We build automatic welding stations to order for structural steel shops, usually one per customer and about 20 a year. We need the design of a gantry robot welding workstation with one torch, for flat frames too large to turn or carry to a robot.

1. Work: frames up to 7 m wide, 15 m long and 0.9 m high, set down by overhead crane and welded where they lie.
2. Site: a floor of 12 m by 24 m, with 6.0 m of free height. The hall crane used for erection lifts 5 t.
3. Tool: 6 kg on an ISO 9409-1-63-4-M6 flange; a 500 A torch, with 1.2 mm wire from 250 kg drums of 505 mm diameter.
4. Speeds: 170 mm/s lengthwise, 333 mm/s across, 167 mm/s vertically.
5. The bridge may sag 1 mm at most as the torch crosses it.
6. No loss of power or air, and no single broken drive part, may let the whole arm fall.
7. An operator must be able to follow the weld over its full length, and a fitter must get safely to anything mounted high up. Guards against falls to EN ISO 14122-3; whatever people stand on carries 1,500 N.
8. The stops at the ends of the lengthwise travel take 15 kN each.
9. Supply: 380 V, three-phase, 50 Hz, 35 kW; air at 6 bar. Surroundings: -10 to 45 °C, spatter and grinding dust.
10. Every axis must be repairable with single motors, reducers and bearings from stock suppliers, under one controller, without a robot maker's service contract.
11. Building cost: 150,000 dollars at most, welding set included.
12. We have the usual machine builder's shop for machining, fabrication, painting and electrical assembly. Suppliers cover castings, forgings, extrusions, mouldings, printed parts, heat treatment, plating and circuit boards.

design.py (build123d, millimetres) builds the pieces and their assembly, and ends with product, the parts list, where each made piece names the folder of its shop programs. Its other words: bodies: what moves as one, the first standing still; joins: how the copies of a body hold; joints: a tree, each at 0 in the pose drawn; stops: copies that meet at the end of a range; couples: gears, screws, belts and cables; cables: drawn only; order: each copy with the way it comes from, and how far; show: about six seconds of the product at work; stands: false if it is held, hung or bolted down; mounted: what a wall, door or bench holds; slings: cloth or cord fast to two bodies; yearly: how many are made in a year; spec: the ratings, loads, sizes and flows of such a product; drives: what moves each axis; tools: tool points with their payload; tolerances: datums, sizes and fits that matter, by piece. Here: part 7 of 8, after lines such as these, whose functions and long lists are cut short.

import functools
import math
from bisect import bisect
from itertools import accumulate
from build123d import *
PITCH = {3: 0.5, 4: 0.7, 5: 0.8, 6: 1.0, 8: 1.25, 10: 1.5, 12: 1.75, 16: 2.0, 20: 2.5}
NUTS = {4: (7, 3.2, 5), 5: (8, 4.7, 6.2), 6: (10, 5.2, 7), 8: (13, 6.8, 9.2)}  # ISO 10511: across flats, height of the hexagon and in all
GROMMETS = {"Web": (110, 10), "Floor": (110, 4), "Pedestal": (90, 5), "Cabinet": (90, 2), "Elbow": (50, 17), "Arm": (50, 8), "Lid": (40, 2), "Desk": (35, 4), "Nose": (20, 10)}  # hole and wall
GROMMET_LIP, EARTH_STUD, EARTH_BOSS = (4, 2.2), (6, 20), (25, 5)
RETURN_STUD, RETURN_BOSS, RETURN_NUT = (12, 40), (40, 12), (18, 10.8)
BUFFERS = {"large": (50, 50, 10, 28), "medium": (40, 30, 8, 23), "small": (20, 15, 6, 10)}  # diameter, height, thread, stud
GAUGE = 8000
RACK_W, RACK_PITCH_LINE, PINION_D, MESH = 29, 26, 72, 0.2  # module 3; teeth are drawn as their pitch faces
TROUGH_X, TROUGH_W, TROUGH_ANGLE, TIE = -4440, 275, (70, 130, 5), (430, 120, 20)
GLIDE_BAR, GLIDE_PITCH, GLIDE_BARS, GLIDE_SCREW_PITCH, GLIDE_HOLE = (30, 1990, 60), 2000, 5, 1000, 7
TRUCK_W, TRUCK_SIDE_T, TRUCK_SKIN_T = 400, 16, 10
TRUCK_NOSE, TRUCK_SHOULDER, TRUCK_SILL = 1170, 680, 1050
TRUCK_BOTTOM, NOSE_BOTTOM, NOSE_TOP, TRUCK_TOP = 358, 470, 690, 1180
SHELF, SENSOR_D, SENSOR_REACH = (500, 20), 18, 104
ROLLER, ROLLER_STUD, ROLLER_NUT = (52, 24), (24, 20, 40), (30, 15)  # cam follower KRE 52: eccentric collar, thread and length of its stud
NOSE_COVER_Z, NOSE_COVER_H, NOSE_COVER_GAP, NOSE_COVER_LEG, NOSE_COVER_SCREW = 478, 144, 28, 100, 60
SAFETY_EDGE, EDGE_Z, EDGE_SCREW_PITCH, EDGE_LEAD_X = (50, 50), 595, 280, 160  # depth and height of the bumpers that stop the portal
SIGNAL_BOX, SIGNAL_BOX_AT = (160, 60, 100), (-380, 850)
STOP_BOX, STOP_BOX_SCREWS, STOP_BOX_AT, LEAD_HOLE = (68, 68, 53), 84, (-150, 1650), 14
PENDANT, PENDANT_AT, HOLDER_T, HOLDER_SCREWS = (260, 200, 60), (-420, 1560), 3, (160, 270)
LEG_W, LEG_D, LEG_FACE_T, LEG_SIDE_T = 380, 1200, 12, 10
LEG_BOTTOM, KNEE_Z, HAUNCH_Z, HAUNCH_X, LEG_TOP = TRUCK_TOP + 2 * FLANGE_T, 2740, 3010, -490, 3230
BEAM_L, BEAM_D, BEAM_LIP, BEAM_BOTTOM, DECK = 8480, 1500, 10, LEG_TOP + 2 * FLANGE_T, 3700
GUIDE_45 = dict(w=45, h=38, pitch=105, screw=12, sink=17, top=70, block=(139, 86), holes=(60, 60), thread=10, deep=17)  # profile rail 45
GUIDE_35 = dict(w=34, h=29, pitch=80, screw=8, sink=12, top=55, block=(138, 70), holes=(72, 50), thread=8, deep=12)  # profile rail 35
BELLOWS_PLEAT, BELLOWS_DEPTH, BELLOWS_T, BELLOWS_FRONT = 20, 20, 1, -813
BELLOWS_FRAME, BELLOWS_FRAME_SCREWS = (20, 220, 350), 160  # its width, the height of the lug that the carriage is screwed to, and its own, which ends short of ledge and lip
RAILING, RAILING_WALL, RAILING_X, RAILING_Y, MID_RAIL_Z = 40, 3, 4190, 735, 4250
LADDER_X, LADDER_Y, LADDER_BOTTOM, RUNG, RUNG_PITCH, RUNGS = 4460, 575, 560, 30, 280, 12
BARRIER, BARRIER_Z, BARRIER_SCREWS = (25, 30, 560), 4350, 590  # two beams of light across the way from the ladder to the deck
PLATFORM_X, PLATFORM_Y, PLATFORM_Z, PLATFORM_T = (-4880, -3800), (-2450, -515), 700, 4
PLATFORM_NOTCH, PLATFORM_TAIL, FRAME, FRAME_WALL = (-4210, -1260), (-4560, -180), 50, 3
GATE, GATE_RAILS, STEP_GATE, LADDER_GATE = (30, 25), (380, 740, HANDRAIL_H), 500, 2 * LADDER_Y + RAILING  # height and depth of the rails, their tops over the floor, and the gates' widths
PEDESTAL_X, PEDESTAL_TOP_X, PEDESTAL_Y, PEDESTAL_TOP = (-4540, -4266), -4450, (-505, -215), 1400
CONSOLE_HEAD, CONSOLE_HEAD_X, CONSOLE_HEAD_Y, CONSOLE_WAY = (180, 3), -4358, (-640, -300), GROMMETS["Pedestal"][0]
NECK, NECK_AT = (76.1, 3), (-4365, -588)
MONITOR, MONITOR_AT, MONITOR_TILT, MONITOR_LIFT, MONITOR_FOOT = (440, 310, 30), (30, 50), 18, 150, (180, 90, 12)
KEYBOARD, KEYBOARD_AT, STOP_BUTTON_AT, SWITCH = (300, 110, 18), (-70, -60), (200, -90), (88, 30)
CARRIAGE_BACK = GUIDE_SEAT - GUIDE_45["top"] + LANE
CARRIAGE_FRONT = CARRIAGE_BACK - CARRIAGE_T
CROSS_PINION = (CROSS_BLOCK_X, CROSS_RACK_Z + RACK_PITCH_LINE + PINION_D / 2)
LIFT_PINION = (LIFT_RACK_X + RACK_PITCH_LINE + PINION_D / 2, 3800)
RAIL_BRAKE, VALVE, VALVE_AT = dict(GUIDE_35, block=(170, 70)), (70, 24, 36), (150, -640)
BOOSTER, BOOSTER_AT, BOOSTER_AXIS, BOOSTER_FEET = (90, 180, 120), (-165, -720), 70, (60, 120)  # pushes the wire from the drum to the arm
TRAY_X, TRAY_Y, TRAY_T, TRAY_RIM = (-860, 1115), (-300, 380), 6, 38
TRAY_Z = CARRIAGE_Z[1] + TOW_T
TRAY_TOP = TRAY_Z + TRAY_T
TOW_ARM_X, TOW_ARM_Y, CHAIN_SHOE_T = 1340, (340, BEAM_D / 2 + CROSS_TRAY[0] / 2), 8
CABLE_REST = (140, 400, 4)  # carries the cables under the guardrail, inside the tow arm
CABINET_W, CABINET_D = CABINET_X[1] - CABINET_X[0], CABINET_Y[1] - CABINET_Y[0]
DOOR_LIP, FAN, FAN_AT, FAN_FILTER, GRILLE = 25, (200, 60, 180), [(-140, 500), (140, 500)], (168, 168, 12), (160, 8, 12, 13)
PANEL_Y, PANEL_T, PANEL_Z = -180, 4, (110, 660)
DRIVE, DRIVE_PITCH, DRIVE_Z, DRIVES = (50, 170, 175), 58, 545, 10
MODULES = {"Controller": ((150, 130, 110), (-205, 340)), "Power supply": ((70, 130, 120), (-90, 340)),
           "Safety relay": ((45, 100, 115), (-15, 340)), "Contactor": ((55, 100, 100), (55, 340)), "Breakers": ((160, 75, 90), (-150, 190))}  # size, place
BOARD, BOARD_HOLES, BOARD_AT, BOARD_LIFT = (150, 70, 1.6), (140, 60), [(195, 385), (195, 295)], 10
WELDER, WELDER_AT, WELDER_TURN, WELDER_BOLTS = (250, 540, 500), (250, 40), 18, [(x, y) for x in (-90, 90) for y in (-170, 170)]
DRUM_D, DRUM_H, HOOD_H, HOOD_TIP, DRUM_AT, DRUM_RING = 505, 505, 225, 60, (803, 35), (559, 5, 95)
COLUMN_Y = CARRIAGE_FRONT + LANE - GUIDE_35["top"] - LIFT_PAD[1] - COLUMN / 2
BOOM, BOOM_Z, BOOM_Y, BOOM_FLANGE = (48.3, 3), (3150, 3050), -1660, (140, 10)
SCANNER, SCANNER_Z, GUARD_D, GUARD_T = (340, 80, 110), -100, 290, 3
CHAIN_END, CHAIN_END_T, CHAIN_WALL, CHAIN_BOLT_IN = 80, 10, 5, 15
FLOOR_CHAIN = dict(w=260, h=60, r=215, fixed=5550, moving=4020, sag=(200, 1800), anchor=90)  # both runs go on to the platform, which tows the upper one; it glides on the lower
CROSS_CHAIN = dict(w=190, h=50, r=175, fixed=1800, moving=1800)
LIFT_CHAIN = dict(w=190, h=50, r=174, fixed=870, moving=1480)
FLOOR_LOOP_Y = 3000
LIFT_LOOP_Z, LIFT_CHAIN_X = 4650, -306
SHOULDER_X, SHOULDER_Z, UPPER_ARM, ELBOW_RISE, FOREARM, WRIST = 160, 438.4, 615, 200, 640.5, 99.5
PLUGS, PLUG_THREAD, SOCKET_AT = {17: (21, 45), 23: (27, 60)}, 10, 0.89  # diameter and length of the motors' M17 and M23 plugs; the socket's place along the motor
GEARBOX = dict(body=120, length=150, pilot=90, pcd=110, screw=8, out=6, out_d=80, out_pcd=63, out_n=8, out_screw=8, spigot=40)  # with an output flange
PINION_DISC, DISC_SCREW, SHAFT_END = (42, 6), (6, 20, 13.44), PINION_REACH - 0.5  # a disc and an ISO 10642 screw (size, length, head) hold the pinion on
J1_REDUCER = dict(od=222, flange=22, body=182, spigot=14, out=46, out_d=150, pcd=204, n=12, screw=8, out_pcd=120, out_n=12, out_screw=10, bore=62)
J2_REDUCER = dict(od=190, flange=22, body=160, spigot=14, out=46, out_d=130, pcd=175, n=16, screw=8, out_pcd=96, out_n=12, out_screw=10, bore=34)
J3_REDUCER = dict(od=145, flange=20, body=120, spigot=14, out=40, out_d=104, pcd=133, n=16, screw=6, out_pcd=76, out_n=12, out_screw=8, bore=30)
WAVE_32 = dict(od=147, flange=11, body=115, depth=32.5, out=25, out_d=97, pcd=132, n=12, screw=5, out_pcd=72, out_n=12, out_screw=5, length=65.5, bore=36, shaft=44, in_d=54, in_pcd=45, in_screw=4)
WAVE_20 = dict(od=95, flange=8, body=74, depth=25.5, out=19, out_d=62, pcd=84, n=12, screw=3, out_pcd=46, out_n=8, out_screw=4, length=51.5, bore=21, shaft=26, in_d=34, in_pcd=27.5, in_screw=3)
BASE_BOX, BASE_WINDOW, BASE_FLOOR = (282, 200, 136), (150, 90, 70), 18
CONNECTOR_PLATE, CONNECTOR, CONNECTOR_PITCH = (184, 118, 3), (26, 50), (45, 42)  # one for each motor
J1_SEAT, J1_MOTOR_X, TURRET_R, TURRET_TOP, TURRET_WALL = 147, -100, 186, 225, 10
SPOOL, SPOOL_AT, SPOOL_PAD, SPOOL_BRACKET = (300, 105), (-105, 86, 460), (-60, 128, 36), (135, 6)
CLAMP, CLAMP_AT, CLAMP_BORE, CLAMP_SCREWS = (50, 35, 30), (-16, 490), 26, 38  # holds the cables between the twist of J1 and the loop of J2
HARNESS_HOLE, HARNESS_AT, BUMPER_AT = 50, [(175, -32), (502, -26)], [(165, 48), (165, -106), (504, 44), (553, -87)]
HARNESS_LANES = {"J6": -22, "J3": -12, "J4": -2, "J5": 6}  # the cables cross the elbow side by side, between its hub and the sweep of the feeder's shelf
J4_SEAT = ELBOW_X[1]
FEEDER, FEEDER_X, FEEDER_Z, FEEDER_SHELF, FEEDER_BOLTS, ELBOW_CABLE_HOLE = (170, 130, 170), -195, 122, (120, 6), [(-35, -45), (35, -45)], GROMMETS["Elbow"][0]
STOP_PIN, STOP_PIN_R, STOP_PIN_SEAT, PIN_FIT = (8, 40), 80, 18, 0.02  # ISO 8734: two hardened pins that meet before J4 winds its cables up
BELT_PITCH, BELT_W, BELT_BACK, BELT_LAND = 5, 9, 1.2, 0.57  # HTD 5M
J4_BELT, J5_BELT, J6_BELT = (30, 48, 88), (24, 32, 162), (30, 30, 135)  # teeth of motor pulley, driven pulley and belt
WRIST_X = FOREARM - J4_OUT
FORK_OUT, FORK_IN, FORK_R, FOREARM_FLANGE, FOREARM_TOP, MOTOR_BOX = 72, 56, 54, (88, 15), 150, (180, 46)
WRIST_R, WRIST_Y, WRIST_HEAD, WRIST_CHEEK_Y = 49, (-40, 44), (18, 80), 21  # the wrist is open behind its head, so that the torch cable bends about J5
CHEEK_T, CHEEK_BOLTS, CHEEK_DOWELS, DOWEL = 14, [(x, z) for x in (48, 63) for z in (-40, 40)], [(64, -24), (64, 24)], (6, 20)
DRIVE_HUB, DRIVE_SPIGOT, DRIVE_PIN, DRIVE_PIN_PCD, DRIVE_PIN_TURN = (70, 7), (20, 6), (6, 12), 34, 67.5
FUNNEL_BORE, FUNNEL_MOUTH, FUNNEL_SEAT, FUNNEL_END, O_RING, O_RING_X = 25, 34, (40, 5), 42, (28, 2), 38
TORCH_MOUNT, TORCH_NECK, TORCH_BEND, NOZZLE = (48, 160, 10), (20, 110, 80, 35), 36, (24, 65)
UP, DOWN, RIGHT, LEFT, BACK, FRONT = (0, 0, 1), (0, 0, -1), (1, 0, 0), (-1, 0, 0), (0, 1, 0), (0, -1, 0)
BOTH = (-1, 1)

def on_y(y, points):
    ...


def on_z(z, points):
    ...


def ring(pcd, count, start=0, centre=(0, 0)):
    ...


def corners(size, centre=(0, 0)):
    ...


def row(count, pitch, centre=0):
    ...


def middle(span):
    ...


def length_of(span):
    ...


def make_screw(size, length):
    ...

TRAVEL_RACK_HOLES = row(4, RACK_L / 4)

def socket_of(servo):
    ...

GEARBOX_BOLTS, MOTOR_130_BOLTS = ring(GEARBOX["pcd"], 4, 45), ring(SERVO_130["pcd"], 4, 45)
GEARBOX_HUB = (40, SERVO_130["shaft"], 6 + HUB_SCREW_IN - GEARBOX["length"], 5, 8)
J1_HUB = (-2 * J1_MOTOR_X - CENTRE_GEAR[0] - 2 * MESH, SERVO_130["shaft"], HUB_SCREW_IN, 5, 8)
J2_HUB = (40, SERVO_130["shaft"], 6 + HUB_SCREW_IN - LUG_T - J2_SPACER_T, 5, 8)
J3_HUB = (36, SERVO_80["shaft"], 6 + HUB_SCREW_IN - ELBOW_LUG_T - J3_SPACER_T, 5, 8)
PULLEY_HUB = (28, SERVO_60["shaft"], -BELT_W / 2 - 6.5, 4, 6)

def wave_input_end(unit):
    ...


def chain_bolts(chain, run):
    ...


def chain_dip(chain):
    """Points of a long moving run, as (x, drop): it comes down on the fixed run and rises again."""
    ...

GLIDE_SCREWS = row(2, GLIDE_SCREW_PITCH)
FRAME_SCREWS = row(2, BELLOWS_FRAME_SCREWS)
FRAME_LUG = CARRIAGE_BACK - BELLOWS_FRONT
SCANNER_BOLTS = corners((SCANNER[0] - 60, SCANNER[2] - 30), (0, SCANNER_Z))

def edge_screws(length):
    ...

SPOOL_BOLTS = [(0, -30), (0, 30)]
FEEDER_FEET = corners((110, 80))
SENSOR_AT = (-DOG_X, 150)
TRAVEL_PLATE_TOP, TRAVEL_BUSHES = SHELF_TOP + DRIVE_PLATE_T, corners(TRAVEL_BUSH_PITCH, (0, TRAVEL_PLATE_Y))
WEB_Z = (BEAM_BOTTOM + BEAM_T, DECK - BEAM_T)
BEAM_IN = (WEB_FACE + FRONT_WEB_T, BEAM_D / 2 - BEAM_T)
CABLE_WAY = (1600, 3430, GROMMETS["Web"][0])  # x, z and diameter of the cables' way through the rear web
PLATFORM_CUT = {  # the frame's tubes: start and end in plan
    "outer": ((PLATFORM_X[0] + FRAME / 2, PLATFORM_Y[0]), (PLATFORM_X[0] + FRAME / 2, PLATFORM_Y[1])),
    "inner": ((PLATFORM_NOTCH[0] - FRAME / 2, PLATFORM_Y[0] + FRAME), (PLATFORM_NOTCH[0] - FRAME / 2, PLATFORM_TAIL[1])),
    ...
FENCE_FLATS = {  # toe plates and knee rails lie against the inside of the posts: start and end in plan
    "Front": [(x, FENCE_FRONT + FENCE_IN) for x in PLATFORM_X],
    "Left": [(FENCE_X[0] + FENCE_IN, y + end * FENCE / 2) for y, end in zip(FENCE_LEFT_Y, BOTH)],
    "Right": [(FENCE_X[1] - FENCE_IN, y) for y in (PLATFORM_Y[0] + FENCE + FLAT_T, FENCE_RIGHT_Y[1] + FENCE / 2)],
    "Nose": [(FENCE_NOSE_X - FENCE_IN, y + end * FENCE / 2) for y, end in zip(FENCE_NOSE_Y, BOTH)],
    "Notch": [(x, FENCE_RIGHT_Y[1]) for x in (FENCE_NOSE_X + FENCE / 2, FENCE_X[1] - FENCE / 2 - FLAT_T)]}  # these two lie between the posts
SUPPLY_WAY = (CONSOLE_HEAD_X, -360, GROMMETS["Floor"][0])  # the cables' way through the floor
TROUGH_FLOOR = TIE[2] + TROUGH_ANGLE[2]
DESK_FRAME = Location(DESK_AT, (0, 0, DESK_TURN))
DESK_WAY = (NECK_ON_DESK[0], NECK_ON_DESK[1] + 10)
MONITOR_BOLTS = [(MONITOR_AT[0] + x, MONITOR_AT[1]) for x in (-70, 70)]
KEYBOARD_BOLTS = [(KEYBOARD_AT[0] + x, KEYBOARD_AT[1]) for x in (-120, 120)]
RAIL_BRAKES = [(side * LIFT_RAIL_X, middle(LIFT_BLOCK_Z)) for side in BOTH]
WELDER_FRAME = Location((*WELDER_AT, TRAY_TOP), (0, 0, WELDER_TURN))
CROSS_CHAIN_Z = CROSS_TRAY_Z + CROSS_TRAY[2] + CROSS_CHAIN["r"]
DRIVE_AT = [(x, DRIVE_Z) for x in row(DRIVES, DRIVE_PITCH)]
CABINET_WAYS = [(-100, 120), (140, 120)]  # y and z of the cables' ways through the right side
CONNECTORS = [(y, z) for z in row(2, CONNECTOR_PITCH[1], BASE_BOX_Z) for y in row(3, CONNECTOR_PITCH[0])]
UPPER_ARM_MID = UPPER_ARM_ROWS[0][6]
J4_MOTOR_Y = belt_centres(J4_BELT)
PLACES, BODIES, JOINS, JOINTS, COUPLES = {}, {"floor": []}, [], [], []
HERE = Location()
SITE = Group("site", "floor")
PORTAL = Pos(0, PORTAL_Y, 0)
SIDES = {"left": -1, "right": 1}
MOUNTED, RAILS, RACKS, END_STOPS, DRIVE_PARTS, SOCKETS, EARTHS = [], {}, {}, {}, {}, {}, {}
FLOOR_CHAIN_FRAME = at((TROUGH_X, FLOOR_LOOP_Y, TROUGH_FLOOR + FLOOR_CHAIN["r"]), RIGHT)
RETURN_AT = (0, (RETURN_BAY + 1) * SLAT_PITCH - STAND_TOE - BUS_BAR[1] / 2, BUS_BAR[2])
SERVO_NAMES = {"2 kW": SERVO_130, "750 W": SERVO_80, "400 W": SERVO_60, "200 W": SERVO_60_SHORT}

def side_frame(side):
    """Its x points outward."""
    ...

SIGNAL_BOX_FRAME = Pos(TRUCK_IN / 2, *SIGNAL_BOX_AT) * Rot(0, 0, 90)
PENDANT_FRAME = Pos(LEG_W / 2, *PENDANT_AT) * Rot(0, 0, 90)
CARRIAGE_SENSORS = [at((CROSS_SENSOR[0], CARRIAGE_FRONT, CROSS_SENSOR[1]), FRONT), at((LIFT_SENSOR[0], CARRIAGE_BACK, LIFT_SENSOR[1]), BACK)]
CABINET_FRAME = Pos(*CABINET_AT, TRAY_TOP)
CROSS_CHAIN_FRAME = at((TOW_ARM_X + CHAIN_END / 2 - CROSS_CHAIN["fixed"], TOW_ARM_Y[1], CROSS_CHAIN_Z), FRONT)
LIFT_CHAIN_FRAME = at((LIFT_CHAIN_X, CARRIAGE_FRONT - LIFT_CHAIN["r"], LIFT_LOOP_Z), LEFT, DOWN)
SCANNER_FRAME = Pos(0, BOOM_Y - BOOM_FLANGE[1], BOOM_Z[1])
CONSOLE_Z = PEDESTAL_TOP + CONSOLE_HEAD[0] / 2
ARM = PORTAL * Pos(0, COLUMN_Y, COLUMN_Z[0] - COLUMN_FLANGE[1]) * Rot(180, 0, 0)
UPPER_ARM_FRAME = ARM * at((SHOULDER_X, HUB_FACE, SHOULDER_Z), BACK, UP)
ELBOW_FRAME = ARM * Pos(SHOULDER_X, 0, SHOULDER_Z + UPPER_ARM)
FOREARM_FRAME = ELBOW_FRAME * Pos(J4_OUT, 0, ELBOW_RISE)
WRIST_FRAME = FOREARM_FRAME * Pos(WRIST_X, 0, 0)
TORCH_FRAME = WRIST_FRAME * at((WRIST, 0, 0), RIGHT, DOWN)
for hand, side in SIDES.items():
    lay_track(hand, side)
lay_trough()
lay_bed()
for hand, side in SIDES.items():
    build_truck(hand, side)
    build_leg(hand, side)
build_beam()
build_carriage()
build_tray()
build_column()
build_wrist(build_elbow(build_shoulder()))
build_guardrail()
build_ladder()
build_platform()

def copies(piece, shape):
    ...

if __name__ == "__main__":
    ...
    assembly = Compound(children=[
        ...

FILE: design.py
        *copies("Screw M16x150", make_screw(16, 150)),  # Screw M16x150
        *copies("Screw M20x45 with nylon patch", make_screw(20, 45)),  # Screw M20x45 with nylon patch
    ])

# ================================================================ the product
STEEL, SHEET, SHAFT_STEEL, IRON, CAST_ALLOY, BAR_ALLOY = "mild steel S235", "steel DC01", "steel C45", "cast iron", "aluminium A356", "aluminium 6061-T6"
DARK, GREY, YELLOW, WHITE, BLACK, IVORY = "#3b4043 paint", "#9a9895 paint", "#f5b400 paint", "#f4f4f4 paint", "#1b1b1b paint", "#d2d1cc paint"
MADE = {
    (STEEL, DARK): ["Track foot", "Track sole", "Track web", "Track head", "Track stiffener", "Jack block", "Track end", "End stop", "Trough tie", "Trough angle", "Chain anchor",
                    "Slat", "Stand", "Stand foot", "Bus bar", "Platform floor", "Platform pad", *[f"Platform {name} tube" for name in PLATFORM_CUT], "Fence post", "Front handrail", "Left handrail",
                    "Right handrail", "Nose handrail", "Notch handrail", "Console guard", *[f"{edge} {flat}" for edge in FENCE_FLATS for flat in ("toe plate", "knee rail")], "Step hanger", "Step", "Floor chain hanger", "Floor chain shoe"],
    (STEEL, GREY): ["Truck outer side", "Truck inner side", "Truck nose", "Drive shelf", "Roller block", "Truck flange", "Rail claw", "Hose peg", "Leg foot", "Leg face", "Leg inner wall", "Leg outer wall", "Leg head",
                    "Foot gusset", "Head gusset", "Haunch gusset", "Carriage plate", "Tow plate", "Striker", "Lift stop", "Tray", "Castor pad", "Drum ring", "Tow arm root", "Tow arm", "Tow arm drop", "Chain shoe",
                    "Cabinet floor", "Pendant hook", "Door post", "Drive panel", "Column", "Column flange", "Column cap", "Lifting eye", "Column gusset", "Chain bracket", "Boom", "Boom flange",
                    "Scanner plate", "Scanner guard", "Guiding plate", "Floating plate", "Cable rest", "Lift rail pad", "Lift rack pad"],
    (SHEET, GREY): ["Cabinet hood", "Cabinet side", "Cabinet front", "Cabinet pocket", "Cabinet door"],
    (STEEL, YELLOW): ["Deck", "Beam floor", "Beam seat", "Front web", "Rear web", "Diaphragm", "Beam end", "Runner", "Toe bar", "Bellows guide", "Chain tray", "Post foot", "Corner post", "Top rail", "Mid rail",
                      "Baluster", "End rail", "Bridge post", "Bridge bar", "Stringer", "Rung", "Long stay", "Short stay", "Return post", "Hoop", "Cross rail pad", "Cross rack pad", "Cross flag", "Corner foot",
                      "Toe plate", "End toe plate"],
    (SHEET, WHITE): ["Hatch", "Nose cover", "Front cover", "Pedestal face", "Pedestal hood", "Pedestal side", "Console lid", "Bellows lip"],
    (SHEET, BLACK): ["Bellows ledge"],
    (STEEL, WHITE): ["Console head", "Switch plate", "Console back", "Console neck", "Desk"],
    (STEEL, BLACK): ["Bellows end", "Connector plate"],
    (STEEL, IVORY): ["Spool bracket", "Feeder shelf", "Limit dog"],
    (STEEL, "zinc steel"): ["Cross stop", "Lift dog", "Axle disc", "Pinion disc", "J4 bracket", "Motor plate", "Motor packer", "Rail sleeve", "Drive plate", "Stop sleeve", "Stop post", "Rest post"],
    (SHAFT_STEEL, "blackened steel"): ["Wheel", "Axle", "Outer spacer", "Inner spacer", "Cable tube", "Pinion sleeve", "Flange sleeve", "Pinion hub", "Drive hub", "Tool flange",
                                       "Floating wheel", "Plate bush", "Bearing bell", "Pinion shaft"],
    ("stainless steel 304", "steel"): ["Mesh shim"],
    (IRON, BLACK): ["Base"],
    (IRON, IVORY): ["Turret"],
    (CAST_ALLOY, IVORY): ["Upper arm", "Elbow", "Forearm"],
    (BAR_ALLOY, IVORY): ["Wrist", "Wrist cheek"],
    (BAR_ALLOY, "aluminium"): ["J4 pulley", "J5 pulley", "J6 pulley", "J2 spacer", "J3 spacer", "J4 liner", "Cable funnel"],
    ("PA12", IVORY): ["Hub cap", "Elbow cover", "J5 motor cover", "J5 belt cover", "J6 motor cover", "J6 belt cover"],
    ("FR4", "green plastic"): ["Brake board"],
}


def threads(size, points, face, depth, male=False, pitch=None):
    return [{"male": male, "d": size, "pitch": pitch or PITCH[size], "from": list(p), "to": [a - depth * n for a, n in zip(p, face)]} for p in points]


def bought(name, finish, grams=None, tapped=(), material="steel"):
    return {"bought": name, "finish": finish, "material": material, **({"grams": grams} if grams else {}), **({"threads": list(tapped)} if tapped else {})}


def output_threads(unit, depth):
    return threads(unit["out_screw"], on_z(unit["out"], ring(unit["out_pcd"], unit["out_n"])), UP, depth)


def hub_thread(hub):
    d, shaft, z, size, _ = hub
    return threads(size, [(-d / 2, 0, z)], LEFT, (d - shaft) / 2)


ORIGIN = [(0, 0, 0)]
RACK_SET = "rack and pinion set, module 3, hardened, pinion of 24 teeth"
BOUGHT = {
    **{name: {"bought": "ISO4762 " + name.split()[1]} for name in PLACES if name.startswith("Screw")},
    **{name: {"bought": "ISO4026 " + name.split()[2]} for name in PLACES if name.startswith("Set screw")},
    **{f"Lock nut M{size}": {"bought": f"ISO10511 M{size}"} for size in NUTS},
    **{f"{kind} grommet": {**bought(f"rubber grommet for a {hole} mm hole, {wall} mm panel", "black rubber", material="rubber"), "flexible": True} for kind, (hole, wall) in GROMMETS.items()},
    "Earth stud": bought("earth weld boss with M6 stud, ring terminal and lock nut", "zinc steel"),
    "Return stud": bought("weld boss with M12 stud, cable lug for 95 mm2 and lock nut", "zinc steel"),
    "Pinion key": bought("parallel key DIN 6885, 10 x 8 x 25", "steel"),
    "Guide roller": bought("cam follower KRE 52 with eccentric collar", "steel"),
    "Guide roller stud": bought("cam follower KRE 52 with eccentric collar", "steel", tapped=threads(ROLLER_STUD[1], [(0, 0, ROLLER_STUD[2])], UP, 21, True, 1.5)),
    "Guide roller nut": bought("all-metal lock nut M20 x 1.5", "zinc steel", tapped=threads(ROLLER_STUD[1], ORIGIN, DOWN, ROLLER_NUT[1], pitch=1.5)),
    "Disc screw with nylon patch": {"bought": f"ISO10642 M{DISC_SCREW[0]}x{DISC_SCREW[1]}"},
    "Grease plug": {"bought": "ISO4026 M8x8"},
    **{name: {"bought": f"ISO2338 {d}x{length}"} for name, (d, length) in (("Cheek dowel", DOWEL), ("Drive pin", DRIVE_PIN))},
    "Stop pin": bought(f"hardened dowel pin {STOP_PIN[0]} m6 x {STOP_PIN[1]}, steel, ISO 8734", "ground steel", material="hardened steel, 60 HRC"),

    "Funnel seal": {"bought": f"ORING {O_RING[0]}x{O_RING[1]}"},
    "Crane rail": bought("crane rail QU70, 20 m, planed and drilled", DARK),
    "Rail clip": bought("rail clip for QU70, M12", DARK),
    "Travel rack": bought(RACK_SET, "blackened steel", tapped=threads(10, [(0, y, RACK_W / 2) for y in TRAVEL_RACK_HOLES], LEFT, 18)),
    **{name: bought(RACK_SET, "blackened steel") for name in ("Cross rack", "Lift rack", "Travel pinion", "Cross pinion", "Lift pinion")},
    "Floor chain": bought("energy chain 260 x 60, R 185, gliding", "black plastic", 40000, material="PA6"),
    "Floor chain end": bought("energy chain 260 x 60, R 185, gliding", "black plastic", 350, threads(6, on_y(FLOOR_CHAIN["r"], chain_bolts(FLOOR_CHAIN, "moving")), FRONT, CHAIN_END_T), "aluminium"),
    "Cross chain": bought("energy chain 190 x 50, R 150", "black plastic", 11000, material="PA6"),
    "Lift chain": bought("energy chain 190 x 50, R 150, hanging", "black plastic", 8000, material="PA6"),
    "Cross chain end": bought("energy chain 190 x 50, R 150", "black plastic", 300, threads(6, on_y(CROSS_CHAIN["r"], chain_bolts(CROSS_CHAIN, "moving")), FRONT, CHAIN_END_T), "aluminium"),
    "Lift chain end": bought("energy chain 190 x 50, R 150, hanging", "black plastic", 300, threads(6, on_y(LIFT_CHAIN["r"], chain_bolts(LIFT_CHAIN, "moving")), FRONT, CHAIN_END_T), "aluminium"),
    "Glide bar": bought("glide bar 30 x 60 for an energy chain, with M6 inserts", "black plastic", 3400, threads(6, [(0, y, GLIDE_BAR[2] / 2) for y in GLIDE_SCREWS], LEFT, 14), "HDPE"),
    "Bellows": bought("pleated way cover with stiffened folds and end frames, 400 high", "black fabric", 4000, material="fabric"),
    "Bellows frame": bought("pleated way cover with stiffened folds and end frames, 400 high", "black paint", 300, threads(6, [(0, FRAME_LUG, z) for z in FRAME_SCREWS], FRONT, 14)
                            + threads(6, [(BELLOWS_FRAME[0] / 2, (BELLOWS_DEPTH + BELLOWS_T) / 2, 2 * z) for z in FRAME_SCREWS], RIGHT, 14), "aluminium"),
    "Rail brake": bought("rail brake for profile rail 35, closed by springs, 5 kN, opened by air at 6 bar", "steel", 2600, threads(RAIL_BRAKE["thread"], on_z(RAIL_BRAKE["top"], corners(RAIL_BRAKE["holes"])), UP, RAIL_BRAKE["deep"])),
    "Brake valve": bought("3/2 solenoid valve G1/8, 24 V 3 W, venting without current", "aluminium", 200, material="aluminium"),
    "Wire booster": bought("wire feed booster 42 V, constant torque", "#b4b3af paint", 3500, threads(6, on_z(0, corners(BOOSTER_FEET)), DOWN, 12), "aluminium"),
    "Signal box": bought("safe fieldbus input module 24 V, eight two-channel inputs", "yellow plastic", 500, material="PA6"),
    "Stop box": bought("emergency stop button in its box, two channels", "yellow plastic", 200, material="PC"),
    "Pendant": bought("teach pendant 24 V with emergency stop, mode key and three-position enabling switch", "dark grey plastic", 1300, material="ABS"),
    "Pendant holder": bought("wall holder for the teach pendant", GREY, 900),
    **{name: bought(f"safety bumper 50 x 50, {length} long, two channels", finish, length, threads(5, [(x, 0, 0) for x in edge_screws(length)], FRONT, 12), "PVC")
       for name, length, finish in (("Truck bumper", TRUCK_W, "white plastic"), ("Platform bumper", length_of(PLATFORM_X), "dark grey plastic"))},
    "Light barrier": bought("safety light barrier 24 V, two beams 500 apart, sender or receiver", YELLOW, 600, material="aluminium"),
    **{name: bought(f"self-closing safety gate {width} wide, opening inward, with spring hinge to weld on", YELLOW, 10 * width) for name, width in (("Step gate", STEP_GATE), ("Ladder gate", LADDER_GATE))},
    "Cable clamp": bought("split cable clamp with rubber insert for a 26 mm bundle", "black plastic", 40, material="PA6"),
    **{f"Motor plug M{size}": bought(f"hybrid motor plug M{size}, keyed, for power, brake and encoder", "nickel", 5 * size, threads(size, ORIGIN, UP, PLUG_THREAD, True, 1), "zinc") for size in PLUGS},
    "Limit switch": bought("inductive proximity switch M18, 24 V", "nickel", 120, threads(SENSOR_D, ORIGIN, UP, 60, True, 1)),
    "Standoff": bought("hexagon standoff M3 x 10, male and female", "brass", 2, threads(3, ORIGIN, UP, 6, True) + threads(3, [(0, 0, BOARD_LIFT)], UP, 7), "brass"),
    "Fan": bought("fan 24 V 20 W, 200 x 60, 250 m3/h through its mat", "black plastic", 900, threads(4, on_z(0, corners((FAN[2], FAN[2]))), DOWN, 12), "PBT-GF30"),
    "Filter mat": bought("filter mat G3, self-adhesive", "dark grey felt", 40, material="felt"),
    "Fan filter": bought("filter mat G3, self-adhesive, for the fan", "dark grey felt", 10, material="felt"),
    "Breakers": bought("three-pole circuit breakers 400 V, 50 A, 32 A and 6 A, with busbar and earth terminal", "grey plastic", 1200, material="PA6"),
    "Servo drive": bought("AC servo drive 400 V, 3 kW, with safe torque off", "dark grey plastic", 1600, material="ABS"),
    "Controller": bought("nine-axis robot controller 24 V 60 W, with safe zones and speeds", "grey plastic", 1800, material="ABS"),
    "Power supply": bought("power supply 400 V to 24 V 20 A", "aluminium", 1300, material="aluminium"),
    "Safety relay": bought("programmable safety relay 24 V, two channels, with safe fieldbus", "yellow plastic", 300, material="ABS"),
    "Contactor": bought("contactor 400 V 40 A, coil 24 V", "grey plastic", 900, material="ABS"),
    "Castor fork": bought("fixed castor 100 x 40, 400 kg", "zinc steel", 550),
    "Castor wheel": bought("fixed castor 100 x 40, 400 kg", "grey plastic", 450, material="PA6"),
    "Welding source": bought("MIG/MAG welding source 400 V, 500 A", "#7a1420 paint", 48000, threads(8, on_z(0, WELDER_BOLTS), DOWN, 16)),
    "Welding source panels": bought("MIG/MAG welding source 400 V, 500 A", "black plastic", 2000, material="ABS"),
    "Wire drum": bought("drum of 1.2 mm welding wire, 250 kg", "#b89a62 card", 250000),
    "Drum hood": bought("pay-off hood for a 500 mm wire drum", "silver plastic", 1500, material="PC"),
    "Scanner": bought("stereo 3D scanner 24 V 40 W", IVORY, 3000, threads(6, on_y(0, SCANNER_BOLTS), BACK, 12), "aluminium"),
    "Monitor": bought("industrial monitor 21 inch, 24 V 30 W, with foot", "black plastic", 4500, threads(5, [(x - MONITOR_AT[0], 0, 0) for x, _ in MONITOR_BOLTS], DOWN, 9), "ABS"),
    "Keyboard": bought("industrial keyboard, USB", "#c8c8c8 plastic", 900, threads(5, [(x - KEYBOARD_AT[0], 0, 0) for x, _ in KEYBOARD_BOLTS], DOWN, 9), "ABS"),
    "Stop button": bought("emergency stop button 22 mm, two channels", "#c0281e plastic", 70, threads(22, ORIGIN, UP, 14, True, 1), "PA6"),
    "Stop button nut": bought("ring nut M22 x 1", "black plastic", 4, threads(22, ORIGIN, DOWN, 6, pitch=1), "PA6"),
    "Main switch": bought("main switch 400 V 63 A, three poles, lockable", "black plastic", 400, material="PA6"),
    "Connector": bought("hybrid connector M23, keyed, with plug", "black paint", 140, threads(CONNECTOR[0] - 6, ORIGIN, UP, 14, True, 1.5), "aluminium"),
    "Connector nut": bought("ring nut M20 x 1.5", "nickel", 12, threads(CONNECTOR[0] - 6, ORIGIN, DOWN, 6, pitch=1.5), "brass"),
    "Tube seal": bought("shaft seal 48 x 62 x 8", "black rubber", 18, material="rubber NBR"),
    "Spool case": bought("wire spool case 300", IVORY, 2200, threads(8, on_z(0, SPOOL_BOLTS), DOWN, 16), "ABS"),
    "Wire feeder": bought("robot wire feeder 42 V, four rolls, with gas valve", "#b4b3af paint", 5500, threads(6, on_z(0, FEEDER_FEET), DOWN, 12), "aluminium"),
    "Torch mount": bought("air-cooled robot welding torch 500 A with crash sensor", "black paint", 1300, material="aluminium"),
    "Torch neck": bought("air-cooled robot welding torch 500 A with crash sensor", "#d8d8d4 paint", 450, material="brass"),
    "Gas nozzle": bought("air-cooled robot welding torch 500 A with crash sensor", "nickel", 70, material="copper"),
    "J1 centre gear": bought("hollow cycloidal reducer 50C, 120:1", "steel", 1500),
    "J1 pinion": bought("hollow cycloidal reducer 50C, 120:1", "steel", 200, hub_thread(J1_HUB)),
    "Mitre gear": bought("mitre gear, module 2, 32 teeth, case-hardened, bored and drilled", "steel"),
    **{f"Pulley {teeth}": bought(f"timing pulley HTD 5M, {teeth} teeth, 9 wide, bore 14 with keyway", "aluminium", tapped=hub_thread(PULLEY_HUB), material="aluminium") for teeth in (24, 30)},
    **{f"{axis} belt": bought(f"timing belt HTD {belt[2] * BELT_PITCH}-5M-9", "black rubber", material="rubber") for axis, belt in (("J4", J4_BELT), ("J5", J5_BELT), ("J6", J6_BELT))},
    **{f"Bearing {name} {part} ring": bought(f"ball bearing {name}-{kind}", "steel") for name, kind in (("6310", "2RS-C4"), ("6810", "2RS")) for part in ("inner", "outer")},
    **{f"Bearing NA 4908 {part} ring": bought("needle roller bearing NA 4908-2RS", "steel") for part in ("inner", "outer")},
}
for kind, (d, height, size, stud) in BUFFERS.items():
    BOUGHT[f"{kind.title()} buffer"] = bought(f"rubber buffer {d} x {height}, M{size}", "black rubber", tapped=threads(size, ORIGIN, UP, stud, True), material="rubber")
for name, guide, size in (("Cross", GUIDE_45, 45), ("Lift", GUIDE_35, 35)):
    BOUGHT[f"{name} rail"] = bought(f"profile rail guide {size}", "steel")
    BOUGHT[f"{name} block"] = bought(f"profile rail guide {size}", "steel", tapped=threads(guide["thread"], on_z(guide["top"], corners(guide["holes"])), UP, guide["deep"]))
# The motors are rated at 3000 rpm and may run up to 5000 (2 kW) or 6000; at top speed the arm asks 4840 and 5830.
for power, brake, stator, rotor in (("2 kW", 13, 6800, 2200), ("750 W", 3.2, 2400, 700), ("400 W", 1.5, 1300, 400), ("200 W", 1.5, 1000, 300)):
    name = f"AC servo motor {power}, 3000 rpm, with 24 V brake of {brake} N m and absolute encoder"
    socket = threads(SERVO_NAMES[power]["plug"], [socket_of(SERVO_NAMES[power])], RIGHT, PLUG_THREAD + 1, pitch=1)
    BOUGHT[f"Servo {power}"], BOUGHT[f"Rotor {power}"] = bought(name, "black paint", stator, socket, "aluminium"), bought(name, "steel", rotor)
for kind, ratio in (("Travel", 40), ("Cross", 20), ("Lift", 40)):
    name, tapped = f"planetary gearbox 120 with output flange, {ratio}:1, {kind.lower()}", threads(8, on_z(0, GEARBOX_BOLTS), UP, 18) + threads(8, on_z(-GEARBOX["length"], MOTOR_130_BOLTS), DOWN, 16)
    BOUGHT.update({f"{kind} gearbox": bought(name, "aluminium", 5500, tapped), f"{kind} gearbox output": bought(name, "steel", 2200, output_threads(GEARBOX, 17)),
                   f"{kind} gearbox input": bought(name, "steel", 600, hub_thread(GEARBOX_HUB))})
for axis, unit, name, case, carrier in (("J1", J1_REDUCER, "hollow cycloidal reducer 50C, 120:1", 6200, 6700), ("J2", J2_REDUCER, "cycloidal reducer for 600 N m, 121:1", 3900, 4900), ("J3", J3_REDUCER, "cycloidal reducer for 245 N m, 105:1", 2000, 2550)):
    BOUGHT[f"{axis} reducer"], BOUGHT[f"{axis} reducer output"] = bought(name, "blackened steel", case), bought(name, "steel", carrier, output_threads(unit, 1.6 * unit["out_screw"]))
    if axis != "J1":
        BOUGHT[f"{axis} input gear"] = bought(name, "steel", tapped=hub_thread(J2_HUB if axis == "J2" else J3_HUB))
for size, unit, grams in ((32, WAVE_32, (1900, 900, 400)), (20, WAVE_20, (938, 276, 120))):
    name, end = f"hollow strain wave gear unit {size}, 50:1", wave_input_end(unit)
    BOUGHT[f"Wave gear {size}"] = bought(name, "steel", grams[0])
    BOUGHT[f"Wave gear {size} output"] = bought(name, "steel", grams[1], output_threads(unit, 2 * unit["out_screw"] + 1))
    BOUGHT[f"Wave gear {size} input"] = bought(name, "steel", grams[2], threads(unit["in_screw"], on_z(end, ring(unit["in_pcd"], 6)), DOWN, -unit["depth"] - 0.5 - end))


def drive(joint, axis, rated, peak, speed, **more):
    return {"joint": joint, "by": DRIVE_PARTS[axis], "rated": rated, "peak": peak, "speed": speed, "brake": True, **more}


def via(body, frame, *points):
    return [(body, (frame * Pos(p)).position) for p in points]


def cable(d, corners, finish="black rubber", bend=None):
    """Straight runs between the corners, which are rounded to the radius bend, or to four diameters, where there is room."""
    legs = [b - a for (_, a), (_, b) in zip(corners, corners[1:])]
    cuts = [0, *[(bend or 4 * d) * math.tan(math.radians(a.get_angle(b)) / 2) for a, b in zip(legs, legs[1:])], 0]
    room = [min(1, 0.98 * leg.length / max(a + b, 1)) for leg, a, b in zip(legs, cuts, cuts[1:])]
    through = [[*corners[0], legs[0]]]
    for k, (body, corner) in enumerate(corners[1:-1]):
        before, after, cut = legs[k], legs[k + 1], cuts[k + 1] * min(room[k:k + 2])
        through += [[body, corner - before.normalized() * cut, before], [body, corner + after.normalized() * cut, after]] if cut > 2 else [[body, corner, after]]
    through.append([*corners[-1], legs[-1]])
    return {"d": d, "finish": finish, "through": [[body, [round(v, 1) for v in p], [round(v, 3) for v in way.normalized()]] for body, p, way in through]}


def in_chain(chain, frame, lane, fixed, moving, out=0):
    """From the fixed end to the moving one; out shifts the cable toward the outside of the loop."""
    r, step = chain["r"] - chain["h"] / 2 + out, math.pi / 8
    loop = [(-r * math.sin(a) / math.cos(step / 2), -r * math.cos(a) / math.cos(step / 2), lane) for a in [(k + 0.5) * step for k in range(8)]]
    return via(fixed, frame, (chain["fixed"] + 10, -r, lane), *loop, *[(x, r - drop, lane) for x, drop in chain_dip(chain)]) + via(moving, frame, (chain["moving"] - 20, r, lane))


def from_trough(lane, start=None):
    """From a duct in the floor through the floor chain, to below the platform; the lane lies between the trough's ledges and below its glide bars."""
    x, y = TROUGH_X + lane, FLOOR_LOOP_Y + FLOOR_CHAIN["fixed"]
    return via("floor", HERE, *(start or [(x, y + 330, 0)]), (x, y + 180, TROUGH_FLOOR + FLOOR_CHAIN["h"] / 2)) + in_chain(FLOOR_CHAIN, FLOOR_CHAIN_FRAME, lane, "floor", "portal")


def into_truck(lane, y):
    return via("portal", PORTAL, (TROUGH_X + lane, y, 430), (SUPPLY_WAY[0] + 90, y, 320), (-4130, y, 320), (-4130, y, 850))


def at_stud(name, lead=50):
    body, place = EARTHS[name]
    return via(body, place, (0, 0, EARTH_STUD[1] + lead), (0, 0, EARTH_STUD[1] - 4))


def from_pedestal(dx, dy):
    """Down the pedestal and into the left truck from below."""
    x, y = SUPPLY_WAY[0] + dx, SUPPLY_WAY[1] + dy
    return via("portal", PORTAL, (x, y, PEDESTAL_TOP - 40), (x, y, 320), (-4130, y, 320), (-4130, y, 850))


def to_tray(side, a, b, lane):
    """Up a leg, along the beam, through the cross chain, and back over the tow arm's rest; a and b place the cable in the round ways."""
    x, z, out, way = side * GAUGE / 2 + a, middle(WEB_Z) + b, CABLE_WAY[0] + a, CABLE_WAY[1] + b
    y, rear, behind = middle(BEAM_IN) + a, TOW_ARM_Y[1] - lane, TRAY_Y[1] + 110 - 0.7 * lane
    rise, rest, high = TOW_ARM_X + 160, TOW_ARM_X + RAILING / 2 - CABLE_REST[0] / 2 + 0.7 * lane, TRAY_TOP + 85 + b / 2
    return (via("portal", PORTAL, (x, b, TRUCK_TOP - 100), (x, b, BEAM_BOTTOM + 30), (x - side * 200, y, z), (out, y, z), (out, BEAM_IN[1] - 200, way), (out, rear, way), (TOW_ARM_X + 110, rear, CROSS_CHAIN_Z - 150))
            + in_chain(CROSS_CHAIN, PORTAL * CROSS_CHAIN_FRAME, lane, "portal", "carriage")
            + via("carriage", PORTAL, (rise, rear, CROSS_CHAIN_Z + 150), (rise, rear, high), (rest, rear, high), (rest, behind, high), (400, behind, high), (a - 30, behind, TRAY_TOP + 120 + b)))


def into_cabinet(which, a, b, end, d=14):
    """Through a way in the cabinet's side to the face of a unit at (x, depth, z)."""
    y, z, front = CABINET_WAYS[which][0] + a, CABINET_WAYS[which][1] + b, PANEL_Y + end[1]
    lead = max(front + 6 * d, y)
    inside = [(CABINET_W / 2 - 60, y, z), (CABINET_W / 2 - 200, lead, z)] if end[0] < 0 else [(CABINET_W / 2 - 110, y, z), (middle((end[0], 100)), lead, (z + end[2]) / 2)]
    return via("carriage", PORTAL * CABINET_FRAME, (CABINET_W / 2 + (185 if which else 80) + a, y, z), *inside, (end[0], lead, end[2]), (end[0], front, end[2]))


def drive_face(k):
    return DRIVE_AT[k][0], DRIVE[1], DRIVE_Z - DRIVE[2] / 3


def unit_face(name, dx=0, row=-1):
    size, centre = MODULES[name]
    return centre[0] + dx, size[1], centre[1] + row * size[2] / 3


def board_plug(k, plug):
    return BOARD_AT[k][0] + plug[0], BOARD_LIFT + 3, BOARD_AT[k][1] - plug[1]


def patch_lead(start, end, d):
    """Between two terminals on the panel; where they lie close together it swings wide."""
    a, b = Vector(start) + Vector(0, PANEL_Y, 0), Vector(end) + Vector(0, PANEL_Y, 0)
    y, gap = max(a.Y, b.Y) + 5 * d, Vector(b.X - a.X, 0, b.Z - a.Z)
    wide = gap.normalized() * max(0, (7 * d - gap.length) / 2)
    near, far = Vector(a.X, y, a.Z), Vector(b.X, y, b.Z)
    turn = [near, far] if gap.length >= 7 * d else [near - Vector(0, 3 * d, 0), near - wide + Vector(0, 6 * d, 0), far + wide + Vector(0, 6 * d, 0), far - Vector(0, 3 * d, 0)]
    return cable(d, via("carriage", PORTAL * CABINET_FRAME, a, *turn, b))


def to_plug(axis, body, lead=70):
    thread, socket = SOCKETS[axis]
    return via(body, socket, (0, 0, PLUGS[thread][1] + lead), (0, 0, PLUGS[thread][1]))


def at_box(side, k):
    """A terminal of a truck's signal box."""
    x, z = row(4, 40)[k % 4], SIGNAL_BOX[2] / 3 * (k // 4 - 1)
    return via("portal", side_frame(side) * SIGNAL_BOX_FRAME, (x, SIGNAL_BOX[1] + 50, z), (x, SIGNAL_BOX[1], z))


def truck_leads(side):
    """The limit switch, the bumpers and the leg's stop button."""
    frame, skin = side_frame(side), TRUCK_NOSE + NOSE_COVER_GAP
    return [cable(5, via("portal", frame, (*SENSOR_AT, TRAVEL_PLATE_TOP + 15), (*SENSOR_AT, 600), (SENSOR_AT[0], -200, 800)) + at_box(side, 3)),
            *[cable(5, via("portal", frame, *[(s * EDGE_LEAD_X, s * y, EDGE_Z) for y in (skin, 600)], (s * EDGE_LEAD_X, -250 + 100 * s, 680)) + at_box(side, 1 + s)) for s in BOTH],
            cable(5, via("portal", frame, (LEG_W / 2, *STOP_BOX_AT), (120, *STOP_BOX_AT), (70, -70, LEG_BOTTOM + 100), (70, -70, TRUCK_TOP - 100)) + at_box(side, 7))]


def under_truck(side, y, k):
    """From outside, under the truck's side and up to its signal box."""
    return via("portal", side_frame(side), (TRUCK_W / 2 + 70, y, 320), (130, y, 320), (100, y, 700)) + at_box(side, k)


def over_plate(x, y, layer):
    """From the tray over the wire booster, to turn down beside the column."""
    return via("carriage", PORTAL, (x, TRAY_Y[0] - 160, TRAY_TOP + 145 + layer), (x, y, TRAY_TOP + 145 + layer))


def to_base(lane, x, y, low=3640, out=0):
    """Down in front of the carriage plate, up into the lift chain, and through it."""
    return (via("carriage", PORTAL, (x, y, low), (LIFT_CHAIN_X - lane, CARRIAGE_FRONT - LIFT_CHAIN["h"] / 2 + out, low))
            + in_chain(LIFT_CHAIN, PORTAL * LIFT_CHAIN_FRAME, lane, "carriage", "column", out))


def arm_cable(d, drive, k, way, lane, x, y, layer):
    """From a drive to one of the base's connectors."""
    (side, z), face = CONNECTORS[k], -BASE_BOX[0] - CONNECTOR_PLATE[2] - CONNECTOR[1]
    turn = face - 85 + 0.4 * side
    return cable(d, into_cabinet(0, *way, drive_face(drive))[::-1] + over_plate(x, y, layer) + to_base(lane, x, y)
                 + via("column", ARM, (LIFT_CHAIN_X - lane, 125, -50), (turn, 110, z), (turn, side, z), (face, side, z)))


def to_feeder(lane, x, z):
    """A free loop from the lift chain to the feeder's back, long enough for the ranges of J1 to J3."""
    return (via("column", ARM, (LIFT_CHAIN_X - lane, 125, 120)) + via("turret", ARM, (-560 - lane, -120, 380)) + via("upper arm", ARM, (-400 - lane, -520, 900))
            + via("elbow", ELBOW_FRAME, (FEEDER_X - 500 - lane, 0, z), (x, 0, z)))


def through_j1(k, a, b):
    y, z = CONNECTORS[k]
    return (via("column", ARM, (11 - BASE_BOX[0], y, z), (40 - BASE_BOX[0], y, z), (-170, 0.6 * y, 9 + z / 2), (a, b, 32 - a / 2), (a, b, TURRET_TOP))
            + via("turret", ARM, (a, b, TURRET_TOP + 70)))


def through_upper_arm(axis, a, b):
    """Through the clamp, in a loop that lets J2 run through its range, along the inside of the upper arm, and past the elbow's hub."""
    ((x0, y0), (x1, y1)), x, y = HARNESS_AT, CLAMP_AT[0] + a, SPOOL_AT[1] - SPOOL_BRACKET[1] - CLAMP[1] / 2 + b
    return (via("turret", ARM, (x, y, CLAMP_AT[1] - 70), (x, y, CLAMP_AT[1] + 270 - a))
            + via("upper arm", UPPER_ARM_FRAME, (x0 + 145 - a, y0 + b, 125), (x0 + a, y0 + b, 110), (x0 + a, y0 + b, UPPER_ARM_MID + a), (x1 - a, y1 + b, UPPER_ARM_MID + a),
                  (x1, HARNESS_LANES[axis], 45), (x1, HARNESS_LANES[axis], 170 + a)))


def to_wrist_motor(axis, x, y):
    """In a loop behind J3, and through the hollow shaft of J4, under the torch cable."""
    return (via("elbow", ELBOW_FRAME, (x - 120, 84, -100), (x - 120, 84, 60), (x, 84, 90), (x, 84, ELBOW_RISE - 14), (x, y, ELBOW_RISE - 14), (60, y, ELBOW_RISE - 7), (J4_SEAT, y, ELBOW_RISE - 7))
            + via("forearm", FOREARM_FRAME, (FOREARM_FLANGE[1], y, -7)) + to_plug(axis, "forearm", 27))


def torch_slack():
    """One turn of a helix between the prongs: it pulls straight as J5 bends."""
    turns = [(k / 10, 2 * math.pi * (k / 10) ** 2 * (3 - k / 5)) for k in range(1, 10)]
    return via("forearm", FOREARM_FRAME, *[(55 + t * (WRIST_X - 55), 38 * math.sin(a), 38 * (math.cos(a) - 1)) for t, a in turns])


def to_welder(x, z):
    return via("carriage", PORTAL * WELDER_FRAME, (x, WELDER[1] / 2 + 150, z), (x, WELDER[1] / 2, z))


def at_feeder(x):
    return via("elbow", ELBOW_FRAME, (FEEDER_X + x, 0, ELBOW_RISE))


SWITCH_BACK = (CONSOLE_HEAD_X, CONSOLE_HEAD_Y[0] + 67, CONSOLE_Z)
EARTH, AIR = "green plastic", "blue plastic"
CONDUIT_D, CONDUIT_BEND, BOOSTER_Z = 12, 180, TRAY_Z + BOOSTER_AXIS  # lined with rollers; no bend is tighter than R 150
# Supply: 3 x 380 V and earth, 55 A, fused at 63 A on site, by the floor chain to the main switch, and by the left leg, the beam and the cross chain to the breakers.
# They feed the welding source (50 A), the 24 V 20 A power supply (6 A) and, through the contactor, the ten drives (32 A; 18 A peak each, on a common DC link with braking resistors).
# 24 V (18.5 A) feeds the controller (2.5 A), the safety relay, both fans, the scanner, the console and the signal boxes, and through the safety relay the brake valve and both brake boards (5 x 1 A, fused at 6.3 A each).
# Each motor has one hybrid cable for power, brake and encoder: drives 1 and 2 travel, 3 cross, 4 lift, 5 to 10 J1 to J6. Board 1 releases the brakes of drives 1 to 5, board 2 the rest.
# The arm's six motor cables part at the base's connectors. The scanner, the console and the reference switches of cross and lift are inputs of the controller.
# Each truck's signal box takes its limit switch, its two bumpers and its leg's stop button; the left one also the platform's bumper and the pendant, the right one the ladder's light barrier.
# The boxes and the stop buttons of desk and cabinet are inputs of the safety relay, which drops the contactor, the drives' safe torque off, the brakes, the brake valve and the arc.
# The light barrier stops the machine until it is reset at the desk. The controller's safe zones keep the arm 500 from the platform, and the carriage 500 from the deck's ends in automatic mode.
# Air at 6 bar comes by the floor and cross chains to the brake valve; without it or without current, springs close the two rail brakes, which hold the column alone.
# The hose package (95 mm2 for the weld current, gas, 42 V for the feeder and its gas valve, the crash sensor) runs in one length from the source to the feeder, outside the arm; the torch cable goes on through J4 and J6.
# The wire runs in its conduit from the drum to the booster, which the source drives with the feeder, and on beside the hose package.
# Gas comes by both chains to the source. The return (95 mm2) runs the same way to the stud on the bed's bus bar; the slats' tops are bare, so no weld current crosses paint or a bearing.
# Track, console, truck, cabinet, door, tray and column have an earth stud each; each link of the arm is earthed through the cable of the motor that it carries.
CABLES = [
    cable(28, from_trough(38) + via("portal", PORTAL, (SUPPLY_WAY[0] - 18, SUPPLY_WAY[1] - 15, 430), (SUPPLY_WAY[0] - 18, SUPPLY_WAY[1] - 15, CONSOLE_Z - 15), (SWITCH_BACK[0] - 14, SWITCH_BACK[1], CONSOLE_Z - 15)), bend=85),
    cable(28, via("portal", PORTAL, (SWITCH_BACK[0] + 14, SWITCH_BACK[1], CONSOLE_Z + 15), (SUPPLY_WAY[0] + 14, SUPPLY_WAY[1] + 15, CONSOLE_Z + 15)) + from_pedestal(14, 15) + to_tray(-1, -24, 0, -68)
          + into_cabinet(1, -24, 0, unit_face("Breakers", -45), 28)),
    cable(10, via("portal", PORTAL * DESK_FRAME, (MONITOR_AT[0], MONITOR_AT[1] + 35, 60), (*DESK_WAY, 60), (*DESK_WAY, -130))
          + via("portal", PORTAL, (*NECK_AT, CONSOLE_Z + 55), (SUPPLY_WAY[0] + 20, SUPPLY_WAY[1] - 18, CONSOLE_Z + 55)) + from_pedestal(20, -18) + to_tray(-1, 2, 27, 25) + into_cabinet(1, 2, 27, unit_face("Controller", -40))),
    cable(6, via("portal", PORTAL * DESK_FRAME, (*STOP_BUTTON_AT, -45), (*STOP_BUTTON_AT, -120)) + via("portal", PORTAL, (-4240, -420, 1660), (CONSOLE_HEAD_X, -250, 1620), (CONSOLE_HEAD_X, -250, CONSOLE_Z), (SUPPLY_WAY[0] - 15, SUPPLY_WAY[1] + 32, CONSOLE_Z))
          + from_pedestal(-15, 32) + to_tray(-1, 32, -8, 78) + into_cabinet(1, 32, -8, unit_face("Safety relay"))),

    cable(4, via("portal", PORTAL * DESK_FRAME, (KEYBOARD_AT[0], KEYBOARD_AT[1] + KEYBOARD[1] / 2, 6), (KEYBOARD_AT[0] - 8, MONITOR_AT[1], 6), (MONITOR_AT[0] - MONITOR_FOOT[0] / 2, MONITOR_AT[1], 6))),
    *[cable(14, to_plug(f"{hand} travel", "portal")[::-1] + via("portal", side_frame(side), (60, 170, 920)) + to_tray(side, 18 + 5 * k, 18 - 15 * k, 9 - 17 * k) + into_cabinet(1, 18 + 5 * k, 18 - 15 * k, drive_face(k)))
      for k, (hand, side) in enumerate(SIDES.items())],
    *[cable(10, at_box(side, 11)[::-1] + to_tray(side, 2, 7 + 6 * side, 49 + 7 * side) + into_cabinet(1, 2, 7 + 6 * side, unit_face("Safety relay", 8 * side))) for side in BOTH],
    *truck_leads(-1), *truck_leads(1),
    cable(5, via("portal", PORTAL, *[(-4235, PLATFORM_Y[0] - SAFETY_EDGE[0] / 2, z) for z in (PLATFORM_Z - PLATFORM_T - FRAME, 560)], (-4235, -700, 560)) + under_truck(-1, 440, 4)),
    cable(8, via("portal", side_frame(-1) * PENDANT_FRAME, *[(PENDANT[0] / 2 + x, -PENDANT[2] / 2, 70) for x in (0, 60)], (PENDANT[0] / 2 + 60, -90, -100)) + under_truck(-1, -290, 5)),
    *[cable(5, via("portal", PORTAL, *[(BEAM_L / 2 + 28, s * (LADDER_Y - 35), z) for z in (BARRIER_Z - BARRIER[2] / 2, LEG_BOTTOM)]) + under_truck(1, s * (LADDER_Y - 35), 5 + s)) for s in BOTH],
    cable(18, from_trough(5, [(-RETURN_STUD[0] / 2, RETURN_AT[1], 42), (-120, RETURN_AT[1], 42), (-300, RETURN_AT[1], 9), (TROUGH_X + 5, RETURN_AT[1], 9), (TROUGH_X + 5, RETURN_AT[1] - 400, 9)])
          + into_truck(5, -300) + to_tray(-1, -16, 36, -42)[:-2] + to_welder(60, 150)),
    cable(12, from_trough(-20) + into_truck(-20, -275) + to_tray(-1, -16, -34, -25)[:-2] + to_welder(0, 110)),
    cable(8, from_trough(-42) + into_truck(-42, -262) + to_tray(-1, 24, -34, 67) + via("carriage", PORTAL, (0, 250, TRAY_TOP + 50), (0, -400, TRAY_TOP + 60), (VALVE_AT[0], -540, TRAY_Z + 18), (VALVE_AT[0], VALVE_AT[1] + VALVE[1] / 2, TRAY_Z + 18)), AIR),
    *[cable(6, via("carriage", PORTAL, *[(VALVE_AT[0] + 10 * s, VALVE_AT[1] - VALVE[1] / 2 - y, TRAY_Z + 18) for y in (0, 40)], (turn, CARRIAGE_BACK, TRAY_Z + 18), (x, CARRIAGE_FRONT - 14, TRAY_Z + 18), (x, CARRIAGE_FRONT - 14, z),
                   (brake + s * RAIL_BRAKE["block"][1] / 2, CARRIAGE_FRONT - 14, z)), AIR) for s, turn, x, (brake, z) in zip(BOTH, (-90, 205), (-150, 205), RAIL_BRAKES)],
    cable(4, into_cabinet(0, 32, 14, unit_face("Safety relay", -8, 1))[::-1] + via("carriage", PORTAL, (*VALVE_AT, TRAY_TOP + 110), (*VALVE_AT, TRAY_Z + VALVE[2] + 30))),
    cable(14, into_cabinet(0, 24, -18, drive_face(2))[::-1] + via("carriage", PORTAL, (-60, -360, TRAY_TOP + 90), (CROSS_PINION[0], -700, TRAY_TOP + 90)) + to_plug("cross", "carriage", 380)),
    cable(14, into_cabinet(0, 8, -28, drive_face(3))[::-1] + via("carriage", PORTAL, (-80, -330, TRAY_TOP + 70), (290, -400, TRAY_TOP + 70), (290, -400, LIFT_PINION[1])) + to_plug("lift", "carriage")),
    cable(5, into_cabinet(0, 34, -4, unit_face("Controller", 40))[::-1] + via("carriage", PORTAL, (-60, -380, TRAY_TOP + 60), (290, -418, TRAY_TOP + 60), (290, -418, 3850), (260, -740, 3830)) + via("carriage", PORTAL * CARRIAGE_SENSORS[1], (0, 0, 45), (0, 0, 15))),
    cable(5, into_cabinet(0, 24, 25, unit_face("Controller", 60))[::-1] + over_plate(-181, -880, 30) + via("carriage", PORTAL * CARRIAGE_SENSORS[0], (0, 0, 45), (0, 0, 15))),
    arm_cable(14, 4, 0, (-28, -8), -5, -196, -945, 0), arm_cable(14, 5, 1, (-26, 12), 13, -196, -965, 18), arm_cable(11, 6, 3, (-12, -22), -22, -181, -930, 0),
    arm_cable(8, 7, 2, (-8, 0), -36, -181, -910, 14), arm_cable(8, 8, 4, (4, -6), -47, -147, -905, 0), arm_cable(8, 9, 5, (4, 8), -58, -147, -917, 12),
    cable(8, into_cabinet(0, 18, 4, unit_face("Controller"))[::-1] + over_plate(-134, -905, 0) + to_base(-70, -134, -905)
          + via("column", PORTAL, (LIFT_CHAIN_X + 70, COLUMN_Y - 125, 3000), (LIFT_CHAIN_X + 70, -1290, 3000), (-100, -1320, 3095), (-45, BOOM_Y + 120, BOOM_Z[1] + 30))
          + via("column", PORTAL * SCANNER_FRAME, (-90, 40, 70), (-90, -48, 70), (0, -48, 20), (0, -48, SCANNER_Z + SCANNER[2] / 2 + 10))),
    cable(28, via("carriage", PORTAL * WELDER_FRAME, (-60, -WELDER[1] / 2 - 3, 170), (-60, -WELDER[1] / 2 - 130, 170)) + over_plate(-142, -1010, 50) + to_base(42, -142, -1010)
          + to_feeder(42, FEEDER_X - FEEDER[0] / 2, ELBOW_RISE - 30), IVORY, CONDUIT_BEND),
    cable(CONDUIT_D, via("carriage", PORTAL, *[(*DRUM_AT, TRAY_TOP + DRUM_H + HOOD_H + z) for z in (-20, 170)], *[(BOOSTER_AT[0], TRAY_Y[0] - 100, z) for z in (TRAY_TOP + DRUM_H + HOOD_H + 170, BOOSTER_Z)],
                         (BOOSTER_AT[0], BOOSTER_AT[1] + BOOSTER[1] / 2 + 20, BOOSTER_Z)), "grey plastic", CONDUIT_BEND),
    cable(CONDUIT_D, via("carriage", PORTAL, (BOOSTER_AT[0], BOOSTER_AT[1] - BOOSTER[1] / 2 - 20, BOOSTER_Z), (BOOSTER_AT[0], -1090, BOOSTER_Z)) + to_base(72, BOOSTER_AT[0], -1090, 3570, 8)
          + to_feeder(72, FEEDER_X - FEEDER[0] / 2 - 25, ELBOW_RISE), IVORY, CONDUIT_BEND),
    cable(8, via("carriage", PORTAL * WELDER_FRAME, (0, -WELDER[1] / 2 - 3, 110), (0, -WELDER[1] / 2 - 90, 110)) + via("carriage", PORTAL, *[(BOOSTER_AT[0] + BOOSTER[0] / 2 + x, BOOSTER_AT[1], BOOSTER_Z) for x in (100, 0)])),
    cable(22, into_cabinet(1, 6, -22, unit_face("Breakers", 45), 22)[::-1] + via("carriage", PORTAL, (-90, 480, TRAY_TOP + 250)) + to_welder(-60, 250)),
    cable(8, into_cabinet(1, -13, 28, unit_face("Safety relay", 0, 0))[::-1] + via("carriage", PORTAL, (-60, 420, TRAY_TOP + 320)) + to_welder(0, 320)),
    cable(14, through_j1(0, -9, 9.5) + via("turret", ARM, (-9, 9.5, 500), (-300, 0, 500)) + to_plug("J1", "turret", 75)),
    cable(14, through_j1(1, -9, -9.5) + via("turret", ARM, (30, 70, 330), (345, 240, 330)) + to_plug("J2", "turret", 60)),
    cable(11, through_j1(3, 13, 6) + through_upper_arm("J3", -6.5, 0) + via("elbow", ELBOW_FRAME, (0, 140, -200), (140, 170, -200)) + to_plug("J3", "elbow", 55)),
    cable(8, through_j1(2, 14, -7) + through_upper_arm("J4", 8.5, 0) + via("elbow", ELBOW_FRAME, (-150, J4_MOTOR_Y, -120), (-150, J4_MOTOR_Y, 75)) + to_plug("J4", "elbow", 50)),
    cable(8, through_j1(4, 4, 15) + through_upper_arm("J5", 3, 7) + to_wrist_motor("J5", -30, 7.5)),
    cable(8, through_j1(5, 4, -15) + through_upper_arm("J6", 3, -7) + to_wrist_motor("J6", -45, -7.5)),
    cable(18, at_feeder(FEEDER[0] / 2 + 30) + via("elbow", ELBOW_FRAME, (-60, 0, ELBOW_RISE), (20, 0, ELBOW_RISE + 6), (J4_SEAT, 0, ELBOW_RISE + 6)) + via("forearm", FOREARM_FRAME, (20, 0, 6), (55, -4, 4)) + torch_slack()
          + via("wrist", WRIST_FRAME, (5, 0, 0), (WRIST_HEAD[1], 0, 0)) + via("flange", TORCH_FRAME, (0, 0, TORCH_MOUNT[1] - 30)), IVORY),
    *[patch_lead(drive_face(k)[:2] + (DRIVE_Z + DRIVE[2] / 3,), drive_face(k + 1)[:2] + (DRIVE_Z,), 6) for k in range(DRIVES - 1)],
    patch_lead(unit_face("Contactor", 0, 1), drive_face(0)[:2] + (DRIVE_Z,), 12),
    *[patch_lead(drive_face(k)[:2] + (DRIVE_Z - 12,), drive_face(k + 1)[:2] + (DRIVE_Z + 12,), 10) for k in range(DRIVES - 1)],
    patch_lead(unit_face("Breakers", 45, 1), unit_face("Contactor"), 12),
    patch_lead(unit_face("Breakers", 0, 1), unit_face("Power supply"), 8),
    patch_lead(unit_face("Controller", -40, 1), drive_face(0)[:2] + (DRIVE_Z + DRIVE[2] / 3,), 6),
    patch_lead(unit_face("Safety relay", 8, 1), drive_face(DRIVES - 1)[:2] + (DRIVE_Z + DRIVE[2] / 3,), 5),
    patch_lead(unit_face("Controller", 40, 1), unit_face("Safety relay", -8, 0), 6),
    patch_lead(unit_face("Power supply", 0, 1), unit_face("Controller", 0, 1), 6),
    patch_lead(unit_face("Power supply", 0, 0), unit_face("Safety relay", 0, 0), 5),
    patch_lead(unit_face("Safety relay", 0, 1), unit_face("Contactor", -15, 1), 5),
